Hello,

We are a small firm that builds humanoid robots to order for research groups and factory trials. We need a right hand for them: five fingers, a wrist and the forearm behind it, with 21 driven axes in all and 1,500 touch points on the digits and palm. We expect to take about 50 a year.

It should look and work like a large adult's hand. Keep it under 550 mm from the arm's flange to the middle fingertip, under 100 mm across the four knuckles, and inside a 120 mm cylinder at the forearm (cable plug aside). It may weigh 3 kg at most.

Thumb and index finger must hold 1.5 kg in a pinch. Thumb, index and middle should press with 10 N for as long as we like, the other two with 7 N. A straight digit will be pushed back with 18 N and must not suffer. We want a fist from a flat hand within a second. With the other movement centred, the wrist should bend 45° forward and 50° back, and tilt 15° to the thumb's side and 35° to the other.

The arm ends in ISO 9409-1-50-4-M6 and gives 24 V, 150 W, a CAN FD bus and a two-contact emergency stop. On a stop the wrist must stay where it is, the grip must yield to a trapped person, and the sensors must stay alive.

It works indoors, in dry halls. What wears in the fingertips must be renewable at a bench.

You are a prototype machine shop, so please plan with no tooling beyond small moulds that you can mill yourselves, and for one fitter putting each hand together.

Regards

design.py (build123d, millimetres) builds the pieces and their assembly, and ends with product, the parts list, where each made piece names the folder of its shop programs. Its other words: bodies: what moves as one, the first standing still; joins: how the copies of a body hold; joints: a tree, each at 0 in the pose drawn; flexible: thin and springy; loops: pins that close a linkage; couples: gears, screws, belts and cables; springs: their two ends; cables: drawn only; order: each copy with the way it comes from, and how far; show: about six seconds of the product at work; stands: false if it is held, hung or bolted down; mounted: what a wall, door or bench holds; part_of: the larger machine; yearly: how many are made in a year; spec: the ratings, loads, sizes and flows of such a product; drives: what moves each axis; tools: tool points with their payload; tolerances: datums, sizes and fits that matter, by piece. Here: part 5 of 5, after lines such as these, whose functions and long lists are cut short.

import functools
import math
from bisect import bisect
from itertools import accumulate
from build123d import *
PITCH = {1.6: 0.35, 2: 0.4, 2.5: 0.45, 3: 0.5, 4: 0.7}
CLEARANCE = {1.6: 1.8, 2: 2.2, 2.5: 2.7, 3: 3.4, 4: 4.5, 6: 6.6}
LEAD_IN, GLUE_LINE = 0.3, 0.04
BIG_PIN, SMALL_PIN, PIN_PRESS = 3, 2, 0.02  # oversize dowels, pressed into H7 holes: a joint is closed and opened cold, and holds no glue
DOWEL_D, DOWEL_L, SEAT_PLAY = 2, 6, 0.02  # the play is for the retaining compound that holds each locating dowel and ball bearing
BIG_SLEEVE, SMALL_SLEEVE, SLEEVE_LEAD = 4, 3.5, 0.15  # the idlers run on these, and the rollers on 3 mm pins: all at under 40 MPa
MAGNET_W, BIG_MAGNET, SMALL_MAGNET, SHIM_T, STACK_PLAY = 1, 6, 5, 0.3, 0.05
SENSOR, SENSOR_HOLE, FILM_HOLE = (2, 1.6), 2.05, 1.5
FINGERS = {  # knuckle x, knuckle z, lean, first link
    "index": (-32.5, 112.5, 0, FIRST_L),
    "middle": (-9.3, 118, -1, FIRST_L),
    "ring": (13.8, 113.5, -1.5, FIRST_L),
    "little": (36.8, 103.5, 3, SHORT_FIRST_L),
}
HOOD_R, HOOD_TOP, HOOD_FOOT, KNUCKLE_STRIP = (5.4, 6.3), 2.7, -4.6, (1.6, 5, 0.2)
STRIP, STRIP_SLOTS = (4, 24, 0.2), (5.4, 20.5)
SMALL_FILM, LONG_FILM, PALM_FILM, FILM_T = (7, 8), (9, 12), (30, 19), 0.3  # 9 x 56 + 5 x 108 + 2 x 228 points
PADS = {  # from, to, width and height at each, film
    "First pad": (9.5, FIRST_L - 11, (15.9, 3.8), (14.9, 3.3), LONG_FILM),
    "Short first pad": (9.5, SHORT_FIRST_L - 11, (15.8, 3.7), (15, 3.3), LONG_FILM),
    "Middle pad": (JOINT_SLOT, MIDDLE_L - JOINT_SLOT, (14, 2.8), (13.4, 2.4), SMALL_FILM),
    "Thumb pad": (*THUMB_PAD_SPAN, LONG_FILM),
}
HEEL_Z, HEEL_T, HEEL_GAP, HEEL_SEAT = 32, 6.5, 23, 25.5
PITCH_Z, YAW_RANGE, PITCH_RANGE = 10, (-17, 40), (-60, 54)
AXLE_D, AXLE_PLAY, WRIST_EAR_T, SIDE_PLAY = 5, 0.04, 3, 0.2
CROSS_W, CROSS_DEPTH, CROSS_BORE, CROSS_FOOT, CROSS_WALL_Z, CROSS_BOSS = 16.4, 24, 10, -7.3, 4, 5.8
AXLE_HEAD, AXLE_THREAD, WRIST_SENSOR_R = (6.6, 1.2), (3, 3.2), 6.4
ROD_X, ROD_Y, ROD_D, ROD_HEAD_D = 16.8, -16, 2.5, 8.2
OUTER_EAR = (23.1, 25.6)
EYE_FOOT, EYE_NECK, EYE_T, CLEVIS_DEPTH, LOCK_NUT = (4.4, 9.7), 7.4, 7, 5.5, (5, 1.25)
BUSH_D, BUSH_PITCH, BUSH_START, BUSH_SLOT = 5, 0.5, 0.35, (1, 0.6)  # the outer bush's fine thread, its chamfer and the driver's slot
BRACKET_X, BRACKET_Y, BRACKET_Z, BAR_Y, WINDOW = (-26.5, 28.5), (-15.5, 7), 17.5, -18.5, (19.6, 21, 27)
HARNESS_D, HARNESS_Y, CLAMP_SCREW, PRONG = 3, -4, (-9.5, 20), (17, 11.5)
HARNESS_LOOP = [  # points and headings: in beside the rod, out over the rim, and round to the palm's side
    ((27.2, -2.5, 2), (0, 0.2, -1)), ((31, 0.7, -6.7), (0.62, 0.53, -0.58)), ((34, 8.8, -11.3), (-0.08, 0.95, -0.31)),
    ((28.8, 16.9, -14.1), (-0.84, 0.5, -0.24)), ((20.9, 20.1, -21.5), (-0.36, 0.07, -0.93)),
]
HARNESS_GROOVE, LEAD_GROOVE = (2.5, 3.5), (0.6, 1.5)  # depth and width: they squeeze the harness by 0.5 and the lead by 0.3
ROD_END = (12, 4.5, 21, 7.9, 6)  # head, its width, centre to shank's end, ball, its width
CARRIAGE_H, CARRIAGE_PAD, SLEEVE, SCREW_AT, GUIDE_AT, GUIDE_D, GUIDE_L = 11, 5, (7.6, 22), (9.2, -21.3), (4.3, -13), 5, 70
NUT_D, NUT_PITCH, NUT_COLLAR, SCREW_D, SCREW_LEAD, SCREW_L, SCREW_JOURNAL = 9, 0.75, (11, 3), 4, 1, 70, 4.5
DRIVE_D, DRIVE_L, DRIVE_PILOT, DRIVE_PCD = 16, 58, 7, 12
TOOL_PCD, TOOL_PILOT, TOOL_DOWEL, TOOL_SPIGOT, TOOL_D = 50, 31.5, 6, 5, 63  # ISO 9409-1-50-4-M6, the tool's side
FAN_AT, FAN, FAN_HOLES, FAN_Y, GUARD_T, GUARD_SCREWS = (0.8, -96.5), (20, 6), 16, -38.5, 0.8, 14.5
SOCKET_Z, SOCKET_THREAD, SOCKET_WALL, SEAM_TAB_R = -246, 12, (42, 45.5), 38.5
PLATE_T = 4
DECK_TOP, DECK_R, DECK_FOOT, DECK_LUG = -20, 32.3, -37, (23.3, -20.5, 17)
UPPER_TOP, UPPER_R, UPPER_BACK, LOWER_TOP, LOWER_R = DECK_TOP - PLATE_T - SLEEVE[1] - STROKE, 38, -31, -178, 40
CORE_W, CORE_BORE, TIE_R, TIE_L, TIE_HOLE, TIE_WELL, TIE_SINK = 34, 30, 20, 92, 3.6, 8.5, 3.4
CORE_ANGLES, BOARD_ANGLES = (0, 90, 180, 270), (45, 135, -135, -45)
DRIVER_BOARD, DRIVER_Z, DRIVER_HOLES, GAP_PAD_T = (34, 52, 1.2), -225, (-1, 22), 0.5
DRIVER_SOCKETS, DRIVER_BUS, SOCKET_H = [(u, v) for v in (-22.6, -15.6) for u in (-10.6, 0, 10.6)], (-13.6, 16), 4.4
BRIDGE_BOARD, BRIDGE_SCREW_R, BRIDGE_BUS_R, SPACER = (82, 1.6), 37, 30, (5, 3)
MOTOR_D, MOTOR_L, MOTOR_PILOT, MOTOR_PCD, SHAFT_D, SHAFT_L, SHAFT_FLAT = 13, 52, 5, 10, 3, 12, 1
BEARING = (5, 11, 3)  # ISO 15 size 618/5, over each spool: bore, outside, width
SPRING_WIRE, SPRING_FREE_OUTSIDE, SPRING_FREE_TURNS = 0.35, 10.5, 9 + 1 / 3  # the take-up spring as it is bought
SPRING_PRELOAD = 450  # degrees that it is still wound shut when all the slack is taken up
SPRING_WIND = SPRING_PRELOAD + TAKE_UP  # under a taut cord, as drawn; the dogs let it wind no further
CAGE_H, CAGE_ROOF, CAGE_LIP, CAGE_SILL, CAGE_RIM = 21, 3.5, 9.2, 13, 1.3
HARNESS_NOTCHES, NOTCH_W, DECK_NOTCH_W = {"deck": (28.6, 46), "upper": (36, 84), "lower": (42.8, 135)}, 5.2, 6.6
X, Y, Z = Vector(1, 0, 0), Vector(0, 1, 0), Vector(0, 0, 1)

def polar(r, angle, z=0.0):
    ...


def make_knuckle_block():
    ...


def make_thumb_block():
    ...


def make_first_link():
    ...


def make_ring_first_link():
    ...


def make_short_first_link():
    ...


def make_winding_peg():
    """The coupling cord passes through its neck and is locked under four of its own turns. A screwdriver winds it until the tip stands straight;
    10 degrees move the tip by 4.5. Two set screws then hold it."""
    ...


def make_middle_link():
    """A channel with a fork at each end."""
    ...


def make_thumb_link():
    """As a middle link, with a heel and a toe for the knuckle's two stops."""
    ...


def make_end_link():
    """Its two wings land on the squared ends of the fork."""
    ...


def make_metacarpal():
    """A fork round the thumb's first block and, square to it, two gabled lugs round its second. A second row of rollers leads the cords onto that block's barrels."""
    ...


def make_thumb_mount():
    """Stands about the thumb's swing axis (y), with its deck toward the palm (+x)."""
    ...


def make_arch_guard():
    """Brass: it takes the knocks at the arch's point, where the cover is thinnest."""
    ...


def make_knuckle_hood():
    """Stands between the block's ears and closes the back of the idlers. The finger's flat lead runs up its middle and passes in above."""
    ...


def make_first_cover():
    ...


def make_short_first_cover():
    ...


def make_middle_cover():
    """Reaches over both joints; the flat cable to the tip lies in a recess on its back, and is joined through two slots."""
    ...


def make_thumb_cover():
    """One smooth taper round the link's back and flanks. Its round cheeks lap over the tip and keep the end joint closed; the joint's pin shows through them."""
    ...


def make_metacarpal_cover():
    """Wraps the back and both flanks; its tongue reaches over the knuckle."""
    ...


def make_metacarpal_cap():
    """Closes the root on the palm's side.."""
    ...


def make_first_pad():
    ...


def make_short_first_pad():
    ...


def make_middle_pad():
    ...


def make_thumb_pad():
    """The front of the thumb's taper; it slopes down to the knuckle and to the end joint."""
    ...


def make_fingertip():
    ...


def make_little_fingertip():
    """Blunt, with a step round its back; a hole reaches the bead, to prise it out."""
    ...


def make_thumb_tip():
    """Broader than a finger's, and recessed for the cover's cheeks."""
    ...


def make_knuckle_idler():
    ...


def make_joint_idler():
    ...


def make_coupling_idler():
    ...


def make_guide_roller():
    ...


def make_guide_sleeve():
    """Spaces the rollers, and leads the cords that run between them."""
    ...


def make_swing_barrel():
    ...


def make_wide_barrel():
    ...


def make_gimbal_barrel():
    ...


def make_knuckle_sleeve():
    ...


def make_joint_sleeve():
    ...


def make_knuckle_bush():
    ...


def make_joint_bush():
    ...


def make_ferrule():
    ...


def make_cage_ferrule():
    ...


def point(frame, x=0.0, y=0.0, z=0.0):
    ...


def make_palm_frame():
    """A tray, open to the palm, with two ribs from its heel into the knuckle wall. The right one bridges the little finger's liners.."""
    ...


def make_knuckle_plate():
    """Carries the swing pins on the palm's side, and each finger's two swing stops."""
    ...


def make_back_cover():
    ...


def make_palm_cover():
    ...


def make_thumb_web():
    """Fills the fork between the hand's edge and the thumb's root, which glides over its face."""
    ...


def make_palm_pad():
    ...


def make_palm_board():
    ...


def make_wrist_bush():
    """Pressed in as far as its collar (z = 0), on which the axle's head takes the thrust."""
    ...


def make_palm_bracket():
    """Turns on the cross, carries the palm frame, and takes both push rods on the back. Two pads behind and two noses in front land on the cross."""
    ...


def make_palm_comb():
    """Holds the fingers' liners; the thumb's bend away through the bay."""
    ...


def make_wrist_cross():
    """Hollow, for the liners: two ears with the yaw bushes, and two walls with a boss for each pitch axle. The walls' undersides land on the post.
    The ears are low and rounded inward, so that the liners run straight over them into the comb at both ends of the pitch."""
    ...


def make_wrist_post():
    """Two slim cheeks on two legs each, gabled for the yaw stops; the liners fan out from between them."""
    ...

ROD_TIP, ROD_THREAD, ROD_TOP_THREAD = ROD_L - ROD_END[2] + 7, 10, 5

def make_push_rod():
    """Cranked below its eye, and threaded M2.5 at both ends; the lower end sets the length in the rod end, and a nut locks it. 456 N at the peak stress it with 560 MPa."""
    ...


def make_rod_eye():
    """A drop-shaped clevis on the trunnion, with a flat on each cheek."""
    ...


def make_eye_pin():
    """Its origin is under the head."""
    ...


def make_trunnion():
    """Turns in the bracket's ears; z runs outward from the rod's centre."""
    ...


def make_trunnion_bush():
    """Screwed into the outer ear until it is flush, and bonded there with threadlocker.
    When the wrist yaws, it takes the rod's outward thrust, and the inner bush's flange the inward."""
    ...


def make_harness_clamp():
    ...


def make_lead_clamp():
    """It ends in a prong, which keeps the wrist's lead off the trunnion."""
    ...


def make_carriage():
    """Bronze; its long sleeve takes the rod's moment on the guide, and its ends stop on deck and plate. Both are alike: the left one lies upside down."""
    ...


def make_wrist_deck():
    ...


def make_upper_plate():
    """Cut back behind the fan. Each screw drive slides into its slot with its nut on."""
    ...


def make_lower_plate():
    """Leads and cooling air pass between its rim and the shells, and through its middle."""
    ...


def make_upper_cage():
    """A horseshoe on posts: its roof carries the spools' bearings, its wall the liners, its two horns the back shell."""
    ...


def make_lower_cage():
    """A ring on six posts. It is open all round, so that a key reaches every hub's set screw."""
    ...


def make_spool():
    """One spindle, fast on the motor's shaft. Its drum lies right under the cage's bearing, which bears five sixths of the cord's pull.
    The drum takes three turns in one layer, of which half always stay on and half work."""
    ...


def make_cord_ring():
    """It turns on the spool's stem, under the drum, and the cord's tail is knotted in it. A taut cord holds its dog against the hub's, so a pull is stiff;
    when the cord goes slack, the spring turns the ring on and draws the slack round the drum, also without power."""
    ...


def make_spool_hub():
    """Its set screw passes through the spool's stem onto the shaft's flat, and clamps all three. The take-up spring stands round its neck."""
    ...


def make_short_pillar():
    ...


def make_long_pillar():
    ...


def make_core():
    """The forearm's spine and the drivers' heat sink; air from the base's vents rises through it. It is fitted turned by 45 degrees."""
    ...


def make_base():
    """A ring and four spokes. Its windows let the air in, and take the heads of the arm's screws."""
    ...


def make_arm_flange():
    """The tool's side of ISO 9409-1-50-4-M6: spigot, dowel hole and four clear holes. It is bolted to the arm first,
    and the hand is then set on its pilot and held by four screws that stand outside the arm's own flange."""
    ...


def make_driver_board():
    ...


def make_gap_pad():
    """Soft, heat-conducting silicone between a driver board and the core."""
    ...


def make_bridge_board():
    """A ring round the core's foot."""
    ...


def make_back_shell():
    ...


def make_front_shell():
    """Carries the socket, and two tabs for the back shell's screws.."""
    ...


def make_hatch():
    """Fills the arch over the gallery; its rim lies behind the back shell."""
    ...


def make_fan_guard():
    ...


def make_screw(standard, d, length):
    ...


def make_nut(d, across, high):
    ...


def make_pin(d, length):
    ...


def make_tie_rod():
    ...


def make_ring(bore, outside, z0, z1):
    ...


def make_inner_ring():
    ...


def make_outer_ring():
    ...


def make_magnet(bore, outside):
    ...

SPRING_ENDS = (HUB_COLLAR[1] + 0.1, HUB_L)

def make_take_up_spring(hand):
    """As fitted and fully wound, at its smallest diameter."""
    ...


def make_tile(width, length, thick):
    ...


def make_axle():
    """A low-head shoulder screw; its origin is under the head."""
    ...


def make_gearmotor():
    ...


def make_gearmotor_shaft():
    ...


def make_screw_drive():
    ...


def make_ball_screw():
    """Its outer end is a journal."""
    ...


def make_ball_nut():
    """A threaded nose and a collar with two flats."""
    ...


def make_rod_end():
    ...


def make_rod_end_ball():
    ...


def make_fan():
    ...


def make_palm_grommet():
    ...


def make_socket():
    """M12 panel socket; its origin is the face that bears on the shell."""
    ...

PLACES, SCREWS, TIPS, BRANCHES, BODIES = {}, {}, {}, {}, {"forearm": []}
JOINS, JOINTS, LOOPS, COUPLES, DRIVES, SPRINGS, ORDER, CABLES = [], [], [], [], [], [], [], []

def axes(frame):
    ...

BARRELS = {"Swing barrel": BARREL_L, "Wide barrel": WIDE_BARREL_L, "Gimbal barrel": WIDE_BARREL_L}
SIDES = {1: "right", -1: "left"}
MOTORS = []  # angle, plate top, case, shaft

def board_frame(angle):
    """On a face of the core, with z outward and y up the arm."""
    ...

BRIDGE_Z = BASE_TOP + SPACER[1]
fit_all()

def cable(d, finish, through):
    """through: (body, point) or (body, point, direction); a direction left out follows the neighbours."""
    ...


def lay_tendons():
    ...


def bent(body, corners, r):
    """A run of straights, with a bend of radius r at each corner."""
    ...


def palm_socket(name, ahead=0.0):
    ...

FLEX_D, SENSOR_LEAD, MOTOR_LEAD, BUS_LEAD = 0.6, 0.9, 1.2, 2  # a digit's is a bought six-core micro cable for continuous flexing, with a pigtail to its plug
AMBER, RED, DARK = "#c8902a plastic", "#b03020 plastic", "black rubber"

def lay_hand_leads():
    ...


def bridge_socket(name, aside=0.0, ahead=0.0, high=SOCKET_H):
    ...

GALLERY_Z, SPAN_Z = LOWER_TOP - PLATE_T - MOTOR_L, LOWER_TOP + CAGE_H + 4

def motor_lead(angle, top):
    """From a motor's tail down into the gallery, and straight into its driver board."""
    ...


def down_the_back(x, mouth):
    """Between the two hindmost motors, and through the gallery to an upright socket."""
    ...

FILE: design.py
def lay_arm_leads():
    for angle, top, *_ in MOTORS:
        motor_lead(angle, top)
    for a in BOARD_ANGLES:
        mouth = point(board_frame(a), DRIVER_BUS[0] - 2.8, DRIVER_BUS[1], GAP_PAD_T + DRIVER_BOARD[2] + 1.5)
        corner, lands = mouth - axes(board_frame(a))[0] * (3 * BUS_LEAD), polar(BRIDGE_BUS_R, a + 45, BRIDGE_Z + BRIDGE_BOARD[1] + SOCKET_H)
        cable(BUS_LEAD, DARK, [*bent("forearm", [mouth, corner, corner - Z * 28], 3 * BUS_LEAD), ("forearm", lands, -Z)])
    back = SOCKET_WALL[1] - 7.1
    for aside, rise, finish in ((-2, -1.5, RED), (2, 1.5, DARK)):
        mouth, turn = (bridge_socket("supply", aside, ahead, 1.2) for ahead in (3, 7.5))
        start, z = Vector(1.5, back, SOCKET_Z + rise), SOCKET_Z + rise
        cable(1.4, finish, bent("forearm", [start, (1.5, back - 4.5, z), (12, back - 4.5, z), (turn.X, turn.Y, z), turn, mouth], 4.2))
    mouth = bridge_socket("signals")
    cable(1.4, "#3050a0 plastic", bent("forearm", [(-1.5, back, SOCKET_Z), (-1.5, back - 4.5, SOCKET_Z), (mouth.X, mouth.Y, SOCKET_Z), mouth], 4.2))
    tail = UPPER_TOP - PLATE_T - DRIVE_L - 0.1
    for side, name in SIDES.items():
        x, y = side * SCREW_AT[0], SCREW_AT[1]
        cable(1.4, RED, bent("forearm", [(x, y, tail), (x, y, SPAN_Z), *down_the_back(side * 0.8, bridge_socket(f"{name} drive"))], 4.3))
    fan_x, fan_z = FAN_AT
    for x, finish in ((-0.5, RED), (0.5, DARK)):
        cable(0.8, finish, bent("forearm", [(fan_x + x, FAN_Y + 3, fan_z - FAN[0] / 2 - 0.1), (fan_x + x, FAN_Y + 3, -120), *down_the_back(x, bridge_socket("fan", x))], 3))
    groove, (deck, upper, lower) = BRACKET_X[1] + HARNESS_GROOVE[0] / 2, HARNESS_NOTCHES.values()
    loop = [(Vector(groove, HARNESS_Y, 14), -Z), *[(Vector(at), Vector(way)) for at, way in HARNESS_LOOP]]
    cable(HARNESS_D, DARK, [
        ("palm", palm_socket("harness") - Y * 0.8, -Z), ("palm", (19.9, -12.4, 57.3), (0.12, 0, -1)), ("palm", (24.4, -11.8, 49.6), (1.4, 0.2, -1)),
        ("palm", (29.5, -10, 44.6), (0.56, 0.4, -1)), ("palm", (30.6, -5.9, 37.7), (-0.28, 0.67, -1)),
        ("palm", (groove, HARNESS_Y, HEEL_Z - 0.5), -Z), *[("palm" if at.Z > CROSS_WALL_Z else "cross" if at.Z > CROSS_FOOT else "forearm", at, way) for at, way in loop],
        ("forearm", polar(*deck, DECK_FOOT + 2), -Z), ("forearm", polar(*upper, UPPER_TOP + CAGE_H), -Z),
        ("forearm", polar(*upper, UPPER_TOP - PLATE_T), -Z), ("forearm", polar(39, 98, -107)), ("forearm", polar(41, 122, -125)), ("forearm", polar(*lower, -144), -Z),
        ("forearm", polar(*lower, LOWER_TOP - PLATE_T), -Z), ("forearm", polar(41.6, lower[1], GALLERY_Z), -Z), ("forearm", bridge_socket("palm"), -Z)])


lay_tendons()
lay_hand_leads()
lay_arm_leads()


def copies(name, piece):
    return [where * piece for where in PLACES[name]]


def screws(name):
    return copies(name, make_screw(*SCREWS[name]))


if __name__ == "__main__":
    assembly = Compound(children=[
        *copies("Arm flange", make_arm_flange()),  # Arm flange
        *copies("Base", make_base()),  # Base
        *copies("Socket", make_socket()),  # Socket
        *copies("Socket nut", make_nut(SOCKET_THREAD, 15, 2.5)),  # Socket nut
        *copies("Board spacer", make_ring(CLEARANCE[2.5], SPACER[0], 0, SPACER[1])),  # Board spacer
        *copies("Bridge board", make_bridge_board()),  # Bridge board
        *copies("Core", make_core()),  # Core
        *copies("Gap pad", make_gap_pad()),  # Gap pad
        *copies("Driver board", make_driver_board()),  # Driver board
        *copies("Lower plate", make_lower_plate()),  # Lower plate
        *copies("Long pillar", make_long_pillar()),  # Long pillar
        *copies("Gearmotor", make_gearmotor()),  # Gearmotor
        *copies("Gearmotor shaft", make_gearmotor_shaft()),  # Gearmotor shaft
        *copies("Spool hub", make_spool_hub()),  # Spool hub
        *copies("Right take-up spring", make_take_up_spring(1)),  # Right take-up spring
        *copies("Left take-up spring", make_take_up_spring(-1)),  # Left take-up spring
        *copies("Spool", make_spool()),  # Spool
        *copies("Cord ring", make_cord_ring()),  # Cord ring
        *copies("Lower cage", make_lower_cage()),  # Lower cage
        *copies("Cage ferrule", make_cage_ferrule()),  # Cage ferrule
        *copies("Upper plate", make_upper_plate()),  # Upper plate
        *copies("Short pillar", make_short_pillar()),  # Short pillar
        *copies("Screw drive", make_screw_drive()),  # Screw drive
        *copies("Ball screw", make_ball_screw()),  # Ball screw
        *copies("Upper cage", make_upper_cage()),  # Upper cage
        *copies("Carriage", make_carriage()),  # Carriage
        *copies("Ball nut", make_ball_nut()),  # Ball nut
        *copies("Rod end", make_rod_end()),  # Rod end
        *copies("Rod end ball", make_rod_end_ball()),  # Rod end ball
        *copies("Wrist deck", make_wrist_deck()),  # Wrist deck
        *copies("Wrist post", make_wrist_post()),  # Wrist post
        *copies("Push rod", make_push_rod()),  # Push rod
        *copies("Rod eye", make_rod_eye()),  # Rod eye
        *copies("Eye pin", make_eye_pin()),  # Eye pin
        *copies("Lock nut", make_nut(ROD_D, *LOCK_NUT)),  # Lock nut
        *copies("Wrist cross", make_wrist_cross()),  # Wrist cross
        *copies("Bearing outer ring", make_outer_ring()),  # Bearing outer ring
        *copies("Bearing inner ring", make_inner_ring()),  # Bearing inner ring
        *copies("Wrist axle", make_axle()),  # Wrist axle
        *copies("Wrist bush", make_wrist_bush()),  # Wrist bush
        *copies("Swing magnet", make_magnet(BIG_PIN, BIG_MAGNET)),  # Swing magnet
        *copies("Angle sensor", make_pin(*SENSOR)),  # Angle sensor
        *copies("Palm bracket", make_palm_bracket()),  # Palm bracket
        *copies("Trunnion bush", make_trunnion_bush()),  # Trunnion bush
        *copies("Palm comb", make_palm_comb()),  # Palm comb
        *copies("Palm frame", make_palm_frame()),  # Palm frame
        *copies("Ferrule", make_ferrule()),  # Ferrule
        *copies("Palm grommet", make_palm_grommet()),  # Palm grommet
        *copies("Knuckle plate", make_knuckle_plate()),  # Knuckle plate
        *copies("Knuckle block", make_knuckle_block()),  # Knuckle block
        *copies("Knuckle bush", make_knuckle_bush()),  # Knuckle bush
        *copies("Swing barrel", make_swing_barrel()),  # Swing barrel
        *copies("Swing shim", make_ring(BIG_PIN + 0.1, BIG_MAGNET, -SHIM_T / 2, SHIM_T / 2)),  # Swing shim
        *copies("Knuckle sleeve", make_knuckle_sleeve()),  # Knuckle sleeve
        *copies("Knuckle magnet", make_magnet(BIG_SLEEVE + GLUE_LINE, BIG_MAGNET)),  # Knuckle magnet
        *copies("Knuckle idler", make_knuckle_idler()),  # Knuckle idler
        *copies("End link", make_end_link()),  # End link
        *copies("Joint bush", make_joint_bush()),  # Joint bush
        *copies("Guide roller", make_guide_roller()),  # Guide roller
        *copies("Guide sleeve", make_guide_sleeve()),  # Guide sleeve
        *copies("Small film", make_tile(*SMALL_FILM, FILM_T)),  # Small film
        *copies("Fingertip", make_fingertip()),  # Fingertip
        *copies("Little fingertip", make_little_fingertip()),  # Little fingertip
        *copies("Thumb tip", make_thumb_tip()),  # Thumb tip
        *copies("Joint idler", make_joint_idler()),  # Joint idler
        *copies("Joint sleeve", make_joint_sleeve()),  # Joint sleeve
        *copies("Joint magnet", make_magnet(SMALL_SLEEVE + GLUE_LINE, SMALL_MAGNET)),  # Joint magnet
        *copies("Middle link", make_middle_link()),  # Middle link
        *copies("Middle pad", make_middle_pad()),  # Middle pad
        *copies("First link", make_first_link()),  # First link
        *copies("Long film", make_tile(*LONG_FILM, FILM_T)),  # Long film
        *copies("First pad", make_first_pad()),  # First pad
        *copies("First cover", make_first_cover()),  # First cover
        *copies("Arch guard", make_arch_guard()),  # Arch guard
        *copies("Knuckle hood", make_knuckle_hood()),  # Knuckle hood
        *copies("Knuckle flat cable", make_tile(*KNUCKLE_STRIP)),  # Knuckle flat cable
        *copies("Middle cover", make_middle_cover()),  # Middle cover
        *copies("Flat cable", make_tile(*STRIP)),  # Flat cable
        *copies("Coupling idler", make_coupling_idler()),  # Coupling idler
        *copies("Ring first link", make_ring_first_link()),  # Ring first link
        *copies("Winding peg", make_winding_peg()),  # Winding peg
        *copies("Short first link", make_short_first_link()),  # Short first link
        *copies("Short first pad", make_short_first_pad()),  # Short first pad
        *copies("Short first cover", make_short_first_cover()),  # Short first cover
        *copies("Bare flat cable", make_tile(*STRIP)),  # Bare flat cable
        *copies("Thumb mount", make_thumb_mount()),  # Thumb mount
        *copies("Board washer", make_ring(CLEARANCE[2], 4, 0, 1)),  # Board washer
        *copies("Palm board", make_palm_board()),  # Palm board
        *copies("Palm cover", make_palm_cover()),  # Palm cover
        *copies("Palm film", make_tile(*PALM_FILM, FILM_T)),  # Palm film
        *copies("Palm pad", make_palm_pad()),  # Palm pad
        *copies("Thumb block", make_thumb_block()),  # Thumb block
        *copies("Wide barrel", make_wide_barrel()),  # Wide barrel
        *copies("Gimbal barrel", make_gimbal_barrel()),  # Gimbal barrel
        *copies("Thumb link", make_thumb_link()),  # Thumb link
        *copies("Thumb pad", make_thumb_pad()),  # Thumb pad
        *copies("Metacarpal", make_metacarpal()),  # Metacarpal
        *copies("Thumb cover", make_thumb_cover()),  # Thumb cover
        *copies("Metacarpal cover", make_metacarpal_cover()),  # Metacarpal cover
        *copies("Metacarpal cap", make_metacarpal_cap()),  # Metacarpal cap
        *copies("Thumb web", make_thumb_web()),  # Thumb web
        *copies("Back cover", make_back_cover()),  # Back cover
        *copies("Harness clamp", make_harness_clamp()),  # Harness clamp
        *copies("Lead clamp", make_lead_clamp()),  # Lead clamp
        *copies("Trunnion", make_trunnion()),  # Trunnion
        *copies("Front shell", make_front_shell()),  # Front shell
        *copies("Hatch", make_hatch()),  # Hatch
        *copies("Back shell", make_back_shell()),  # Back shell
        *copies("Fan guard", make_fan_guard()),  # Fan guard
        *copies("Fan", make_fan()),  # Fan
        *copies("Pin 2x12", make_pin(SMALL_PIN + PIN_PRESS, 12)),  # Pin 2x12
        *copies("Pin 2x10", make_pin(SMALL_PIN + PIN_PRESS, 10)),  # Pin 2x10
        *copies("Pin 2x14", make_pin(SMALL_PIN + PIN_PRESS, 14)),  # Pin 2x14
        *copies("Dowel", make_pin(DOWEL_D, DOWEL_L)),  # Dowel
        *copies("Pin 2x8", make_pin(SMALL_PIN + PIN_PRESS, 8)),  # Pin 2x8
        *copies("Pin 3x12", make_pin(BIG_PIN + PIN_PRESS, 12)),  # Pin 3x12
        *copies("Pin 3x10", make_pin(BIG_PIN + PIN_PRESS, 10)),  # Pin 3x10
        *copies("Pin 3x16", make_pin(BIG_PIN + PIN_PRESS, 16)),  # Pin 3x16
        *copies("Pin 3x18", make_pin(BIG_PIN + PIN_PRESS, 18)),  # Pin 3x18
        *copies("Guide rod", make_pin(GUIDE_D, GUIDE_L)),  # Guide rod
        *copies("Tie rod", make_tie_rod()),  # Tie rod
        *copies("Tie nut", make_nut(3, 5.5, 2.4)),  # Tie nut
        *screws("Button screw M3x10"),  # Button screw M3x10
        *screws("Cap screw M1.6x5"),  # Cap screw M1.6x5
        *screws("Cap screw M2x5"),  # Cap screw M2x5
        *screws("Cap screw M2x6"),  # Cap screw M2x6
        *screws("Cap screw M2x8"),  # Cap screw M2x8
        *screws("Cap screw M2.5x8"),  # Cap screw M2.5x8
        *screws("Cap screw M2.5x10"),  # Cap screw M2.5x10
        *screws("Cap screw M2.5x25"),  # Cap screw M2.5x25
        *screws("Cap screw M3x10"),  # Cap screw M3x10
        *screws("Cap screw M3x12"),  # Cap screw M3x12
        *screws("Cap screw M3x20"),  # Cap screw M3x20
        *screws("Cap screw M3x25"),  # Cap screw M3x25
        *screws("Cap screw M4x10"),  # Cap screw M4x10
        *screws("Countersunk screw M2x8"),  # Countersunk screw M2x8
        *screws("Countersunk screw M2.5x8"),  # Countersunk screw M2.5x8
        *screws("Countersunk screw M3x10"),  # Countersunk screw M3x10
        *screws("Pan screw M1.6x3"),  # Pan screw M1.6x3
        *screws("Pan screw M1.6x4"),  # Pan screw M1.6x4
        *screws("Pan screw M1.6x6"),  # Pan screw M1.6x6
        *screws("Pan screw M2x5"),  # Pan screw M2x5
        *screws("Pan screw M2.5x10"),  # Pan screw M2.5x10
        *screws("Set screw M2x3"),  # Set screw M2x3
        *screws("Set screw M3x4"),  # Set screw M3x4
        *screws("Tapping screw ST2.2x4.5"),  # Tapping screw ST2.2x4.5
        *screws("Tapping screw ST2.2x6.5"),  # Tapping screw ST2.2x6.5
        *screws("Tapping screw ST2.2x9.5"),  # Tapping screw ST2.2x9.5
        *screws("Tapping screw ST2.2x13"),  # Tapping screw ST2.2x13
    ])


def made(name, material, finish, **more):
    return name, {"folder": name.lower().replace(" ", "_"), "material": material, "finish": finish, **more}


def thread(d, start, end, male=False, pitch=None):
    return {"male": male, "d": d, "pitch": pitch or PITCH[d], "from": list(start), "to": list(end)}


def bought(name, what, material, finish, grams, *threads):
    return name, {"bought": what, "material": material, "finish": finish, "grams": grams, **({"threads": list(threads)} if threads else {})}


def oversize_pin(name):
    d, length = map(float, name.split()[1].split("x"))
    return bought(name, f"hardened oversize dowel pin {d + PIN_PRESS:g} x {length:g}", "bearing steel 100Cr6", "steel", round(0.00616 * d * d * length, 2))


AL7075, AL6061, STEEL, STAINLESS = "aluminium 7075-T6", "aluminium 6061-T6", "alloy steel 42CrMo4", "stainless steel 303"
BRONZE, ACETAL, PRINT = "phosphor bronze", "acetal (POM)", "PA12"
ANODISED, BLACK, RUBBER = "#202022 anodised", "#262624 plastic", "#3c3c3e rubber"
GEARMOTOR = "coreless motor 13 mm, 24 V 5.5 W, 16,500 rpm, with planetary gearbox 168:1, 0.35 N m, 0.53 N m peak, and encoder"
SCREW_DRIVE = "ball screw drive 16 mm, coreless motor 24 V 12 W, 13,000 rpm, gearbox 6.6:1, thrust bearings, screw 4 x 1, 380 N, with power-off brake and encoder"
BALL_BEARING = "ball bearing 618/5, {} x {} x {}, open, greased".format(*BEARING)
ROD_END_UNIT = "rod end M2.5 female, 3 mm bore, stainless"
PAYLOAD, TIP_FORCE = 1.5, 18
BRIGHT_SCREWS = ("Tapping screw ST2.2x6.5", "Pan screw M1.6x6", "Pan screw M1.6x3")
AXLE_SHOULDER = WRIST_EAR_T + SIDE_PLAY

# A cord's pull winds its spring shut: a right spool's cord turns the ring clockwise, seen from the wrist, so its coil is left-handed.
TAKE_UP_SPRING = (f"torsion spring, {{}}-hand, music wire {SPRING_WIRE}, {SPRING_FREE_TURNS:.2f} open turns, {SPRING_FREE_OUTSIDE} outside when free, "
                  f"{SPRING_ENDS[1] - SPRING_ENDS[0]:g} long, axial tangs, 6.5 N mm fully wound at {SPRING_WIND} degrees, preload 3.9 N mm at {SPRING_PRELOAD} degrees")

product = {
    "name": "Five-fingered tendon hand with wrist and forearm, 21 driven axes",
    "yearly": 50,
    "pieces": dict([
        *[made(name, AL7075, ANODISED) for name in ("First link", "Ring first link", "Short first link", "Middle link", "End link", "Thumb link", "Metacarpal",
                                                    "Thumb mount", "Knuckle block", "Thumb block", "Palm frame", "Knuckle plate")],
        made("Palm bracket", AL7075, ANODISED, threads=[thread(BUSH_D, *[(side * x, ROD_Y, PITCH_Z) for x in OUTER_EAR], pitch=BUSH_PITCH) for side in SIDES]),
        made("Wrist cross", STAINLESS, "blackened steel"),  # nothing that carries a Hall sensor is magnetic
        made("Trunnion", STEEL, "blackened steel"),
        *[made(name, PRINT, BLACK) for name in ("First cover", "Short first cover", "Middle cover", "Thumb cover", "Metacarpal cover", "Back cover", "Palm cover",
                                                "Metacarpal cap", "Thumb web", "Knuckle hood", "Harness clamp", "Lead clamp", "Back shell", "Front shell", "Hatch")],
        *[made(name, "rubber NBR", RUBBER) for name in (*PADS, "Fingertip", "Little fingertip", "Thumb tip", "Palm pad")],
        made("Arch guard", "brass C260", "brass"),
        *[made(name, BRONZE, "bronze") for name in ("Knuckle idler", "Joint idler", "Coupling idler", "Guide roller", "Guide sleeve", *BARRELS)],
        *[made(name, STEEL, "nickel") for name in ("Ferrule", "Cage ferrule", "Knuckle sleeve", "Joint sleeve")],
        made("Winding peg", STAINLESS, "blackened steel"),
        *[made(name, AL6061, "aluminium") for name in ("Upper plate", "Lower plate", "Upper cage", "Lower cage", "Short pillar", "Long pillar", "Core")],
        *[made(name, AL6061, ANODISED) for name in ("Wrist deck", "Base", "Arm flange")],
        *[made(name, AL7075, "aluminium") for name in ("Wrist post", "Spool", "Spool hub", "Cord ring")],
        made("Palm comb", ACETAL, "white plastic"),
        *[made(name, BRONZE, "bronze") for name in ("Carriage", "Wrist bush", "Knuckle bush", "Joint bush")],
        made("Trunnion bush", BRONZE, "bronze", threads=[thread(BUSH_D, (0, 0, 0), (0, 0, OUTER_EAR[1] - OUTER_EAR[0]), True, BUSH_PITCH)]),
        *[made(name, "FR4", "green plastic") for name in ("Driver board", "Bridge board", "Palm board")],
        made("Push rod", STEEL, "nickel", threads=[thread(ROD_D, (0, 0, -end), (0, 0, length - end), True) for end, length in ((ROD_TIP, ROD_THREAD), (CLEVIS_DEPTH, -ROD_TOP_THREAD))]),
        made("Rod eye", STAINLESS, "stainless steel", threads=[thread(ROD_D, (0, 0, -EYE_FOOT[1]), (0, 0, -CLEVIS_DEPTH))]),
        made("Eye pin", STEEL, "blackened steel"),
        made("Fan guard", "stainless steel 304", "stainless steel"),
        made("Gap pad", "silicone", "#7f9fbf rubber"),
        *[bought(name, GEARMOTOR, "steel", "steel", grams, *threads) for name, grams, threads in (
            ("Gearmotor", 35, [thread(1.6, (x, 0, 0), (x, 0, -4.5)) for x in (-MOTOR_PCD / 2, MOTOR_PCD / 2)]), ("Gearmotor shaft", 1, []))],
        bought("Screw drive", SCREW_DRIVE, "steel", "steel", 66, *[thread(2, (x, 0, 0), (x, 0, -5)) for x in (-DRIVE_PCD / 2, DRIVE_PCD / 2)]),
        bought("Ball screw", SCREW_DRIVE, "steel", "steel", 6.5),
        bought("Ball nut", SCREW_DRIVE, "steel", "steel", 5.5, thread(NUT_D, (0, 0, -CARRIAGE_H / 2), (0, 0, CARRIAGE_H / 2), True, NUT_PITCH)),
        bought("Rod end", ROD_END_UNIT, "stainless steel 304", "stainless steel", 4.5, thread(ROD_D, (0, 0, ROD_END[2]), (0, 0, ROD_END[2] - 10))),
        bought("Rod end ball", ROD_END_UNIT, "stainless steel 304", "stainless steel", 1.5),
        bought("Bearing outer ring", BALL_BEARING, "bearing steel 100Cr6", "steel", 0.84), bought("Bearing inner ring", BALL_BEARING, "bearing steel 100Cr6", "steel", 0.36),
        bought("Wrist axle", "low-head shoulder screw 5 x 3.2, M3, titanium nitride coated", "steel", "bronze", 1,
               thread(AXLE_THREAD[0], (0, 0, -AXLE_SHOULDER), (0, 0, -AXLE_SHOULDER - AXLE_THREAD[1]), True)),
        bought("Swing magnet", "plastic-bonded ring magnet 6 x 3 x 1, magnetised across, for pressing on", "plastic", "nickel", 0.12),
        bought("Knuckle magnet", "sintered NdFeB ring magnet 6 x 4 x 1, magnetised across", "steel", "nickel", 0.12),
        bought("Joint magnet", "sintered NdFeB ring magnet 5 x 3.5 x 1, magnetised across", "steel", "nickel", 0.07),
        bought("Swing shim", f"shim ring DIN 988, {BIG_PIN} x {BIG_MAGNET} x {SHIM_T}, stainless", "stainless steel 304", "stainless steel", 0.05),
        *[(name, {**entry, "flexible": True}) for name, entry in (
            bought(f"{SIDES[hand].capitalize()} take-up spring", TAKE_UP_SPRING.format(SIDES[-hand]), "spring steel", "steel", 0.23) for hand in SIDES)],
        bought("Angle sensor", "three-axis Hall sensor 3.3 V, SPI daisy chain, in a capsule 2 x 1.6 with lead", "plastic", "black plastic", 0.01),
        bought("Small film", "tactile sensor array, 7 x 8 points, SPI daisy chain", "plastic", "#c8902a plastic", 0.03),
        bought("Long film", "tactile sensor array, 9 x 12 points, SPI daisy chain", "plastic", "#c8902a plastic", 0.05),
        bought("Palm film", "tactile sensor array, 19 x 12 points, SPI daisy chain", "plastic", "#c8902a plastic", 0.25),
        bought("Flat cable", "flat flexible cable 4 mm, 6 ways, black cover film", "plastic", "#38383a plastic", 0.04),
        bought("Bare flat cable", "flat flexible cable 4 mm, 6 ways, polyimide", "plastic", "#d08a3c plastic", 0.04),
        bought("Knuckle flat cable", "flat flexible cable 1.6 mm, 6 ways, polyimide", "plastic", "#e0b060 plastic", 0.01),
        bought("Fan", "fan 20 x 20 x 6, 5 V 0.5 W, 1.6 m3/h", "plastic", "black plastic", 3,
               *[thread(1.6, (u * FAN_HOLES / 2, v * FAN_HOLES / 2, 0), (u * FAN_HOLES / 2, v * FAN_HOLES / 2, FAN[1])) for u in (-1, 1) for v in (-1, 1)]),
        bought("Socket", "M12 hybrid panel socket, Y-coded, 4 x 6 A and 4 signal pins, with leads", "brass", "nickel", 14, thread(SOCKET_THREAD, (0, 0, 0), (0, 0, 7), True, 1)),
        bought("Socket nut", "panel nut M12 x 1", "brass", "nickel", 1.7, thread(SOCKET_THREAD, (0, 0, 0), (0, 0, 2.5), pitch=1)),
        bought("Palm grommet", "sleeve grommet for an 8 mm hole, 6.8 bore", "rubber", RUBBER, 0.06),
        bought("Board spacer", "nylon spacer 5 x 2.7 x 3", "PA6", "white plastic", 0.05),
        bought("Board washer", "nylon spacer 4 x 2.2 x 1", "PA6", "white plastic", 0.01),
        *[oversize_pin(name) for name in PLACES if name.startswith("Pin ")],
        bought("Dowel", f"hardened dowel pin ISO 8734, {DOWEL_D} m6 x {DOWEL_L}", "bearing steel 100Cr6", "steel", 0.15),
        bought("Guide rod", f"hardened and ground shaft {GUIDE_D} h6 x {GUIDE_L}", "bearing steel 100Cr6", "steel", 10.8),
        ("Lock nut", {"bought": "ISO4035 M2.5"}), ("Tie rod", {"bought": f"ROD M3x{TIE_L}"}), ("Tie nut", {"bought": "ISO4032 M3"}),
        *[(name, {"bought": f"{standard} {name.split()[-1].removeprefix('ST')}", "finish": "steel" if name in BRIGHT_SCREWS else "blackened steel"})
          for name, (standard, *_) in SCREWS.items()],
    ]),
    "bodies": BODIES,
    # Threadlocker goes on the set screws, wrist axles, trunnion bushes, ball nuts and all screws in metal
    "joins": JOINS,
    "joints": sorted(JOINTS, key=lambda j: not j["name"].startswith("wrist")),
    "loops": LOOPS,
    "couples": COUPLES,
    "springs": SPRINGS,
    "drives": DRIVES,
    # The hand's payload hangs in a pinch: thumb and index finger carry half each.
    "tools": [{"on": TIPS[digit][0], "at": TIPS[digit][1], "payload_kg": PAYLOAD / 2} for digit in ("thumb", "index")],
    # Rails. 24 V, 6.3 A fuse, clamped at 33 V: from the M12 socket by the red and black wires to the bridge board.
    # Motor rail 24 V, 5.5 A: behind two switches in series on the bridge board. Each contact of the arm's two-channel stop (blue wire, with CAN FD) opens one, and the watchdog both.
    # The controller reads both channels and the rail; if they disagree, it drops the run line, which halts all bridges, and closes the brakes.
    # Logic rail 24 V, 1 A fuse: ahead of those switches. 5 V, 1 A: from the bridge board's converter. 3.3 V, 0.5 A: made on each board.
    # 24 tendon motors (0.29 A, limit 0.43 A) and their encoders: six to a driver board, one H-bridge and one six-way lead each.
    # 4 driver boards: one eight-way lead each from the bridge board (motor rail behind a 2 A fuse of its own, logic rail, CAN FD, run).
    # 2 wrist motors (0.7 A, limit 1.1 A), their encoders and their power-off brakes (24 V, 40 mA, on the motor rail): H-bridges and a transistor
    # on the bridge board, eight-way leads down the back. The tendon gearheads have no brake: at a stop the grip yields, and the spools' springs keep the cords taut.
    # The limits add up to more than the rail gives: the controller shares out 1.8 A a board and 5.5 A in all, and less as the boards' thermistors warm.
    # Fan (5 V, 0.1 A): a transistor on the bridge board, two-way lead. It draws air in at the base, through the core and past both tiers.
    # Palm board (5 V, 0.2 A, CAN FD at 5 Mbit/s on a bus of its own): the black harness. 23 angle sensors and 16 tactile films: seven SPI daisy chains,
    # one six-way lead to each digit, the palm and the wrist. Two buses at 8 MHz read them all in 2 ms; the harness sends 250 scans a second.
    "cables": CABLES,
    "order": ORDER,
    "show": [
        {"move": {"index swing": -12, "middle swing": -4, "ring swing": 5, "little swing": 13, "thumb base": -20}, "seconds": 0.7},
        {"move": {"index swing": 0, "middle swing": 0, "ring swing": 0, "little swing": 0, "thumb swing": 53, "thumb base": 10, "wrist pitch": -25}, "seconds": 0.8},
        {"move": {**{f"{name} knuckle": 55 for name in FINGERS}, **{f"{name} middle joint": 45 for name in FINGERS}, "index end joint": 30, "middle end joint": 30,
                  "thumb knuckle": 25, "thumb end joint": 15, "thumb side swing": -10}, "seconds": 1.2},
        {"move": {"wrist pitch": 40}, "seconds": 1},
        {"move": {"wrist pitch": 0, "wrist yaw": 35}, "seconds": 0.9},
        {"move": {"wrist yaw": -15}, "seconds": 0.8},
        {"move": {j["name"]: 0 for j in JOINTS if j["name"] in {d["joint"] for d in DRIVES}}, "seconds": 1},
    ],
    # The knuckle plate is screwed and dowelled to the frame, and the swing pins' holes are then reamed through both.
    "tolerances": {"together": [["Palm frame", "Knuckle plate"]]},
    "stands": False,
    "mounted": ["Arm flange-1"],
    "part_of": "humanoid robot",
    "spec": {"grams": 2000, "volts": 24, "watts": 150, "mates": [["Arm flange-1", f"PCD {TOOL_PCD}"]],
             "loads": [{"on": tip, "at": at, "way": way, "newtons": TIP_FORCE} for tip, at, way in TIPS.values()]},
}
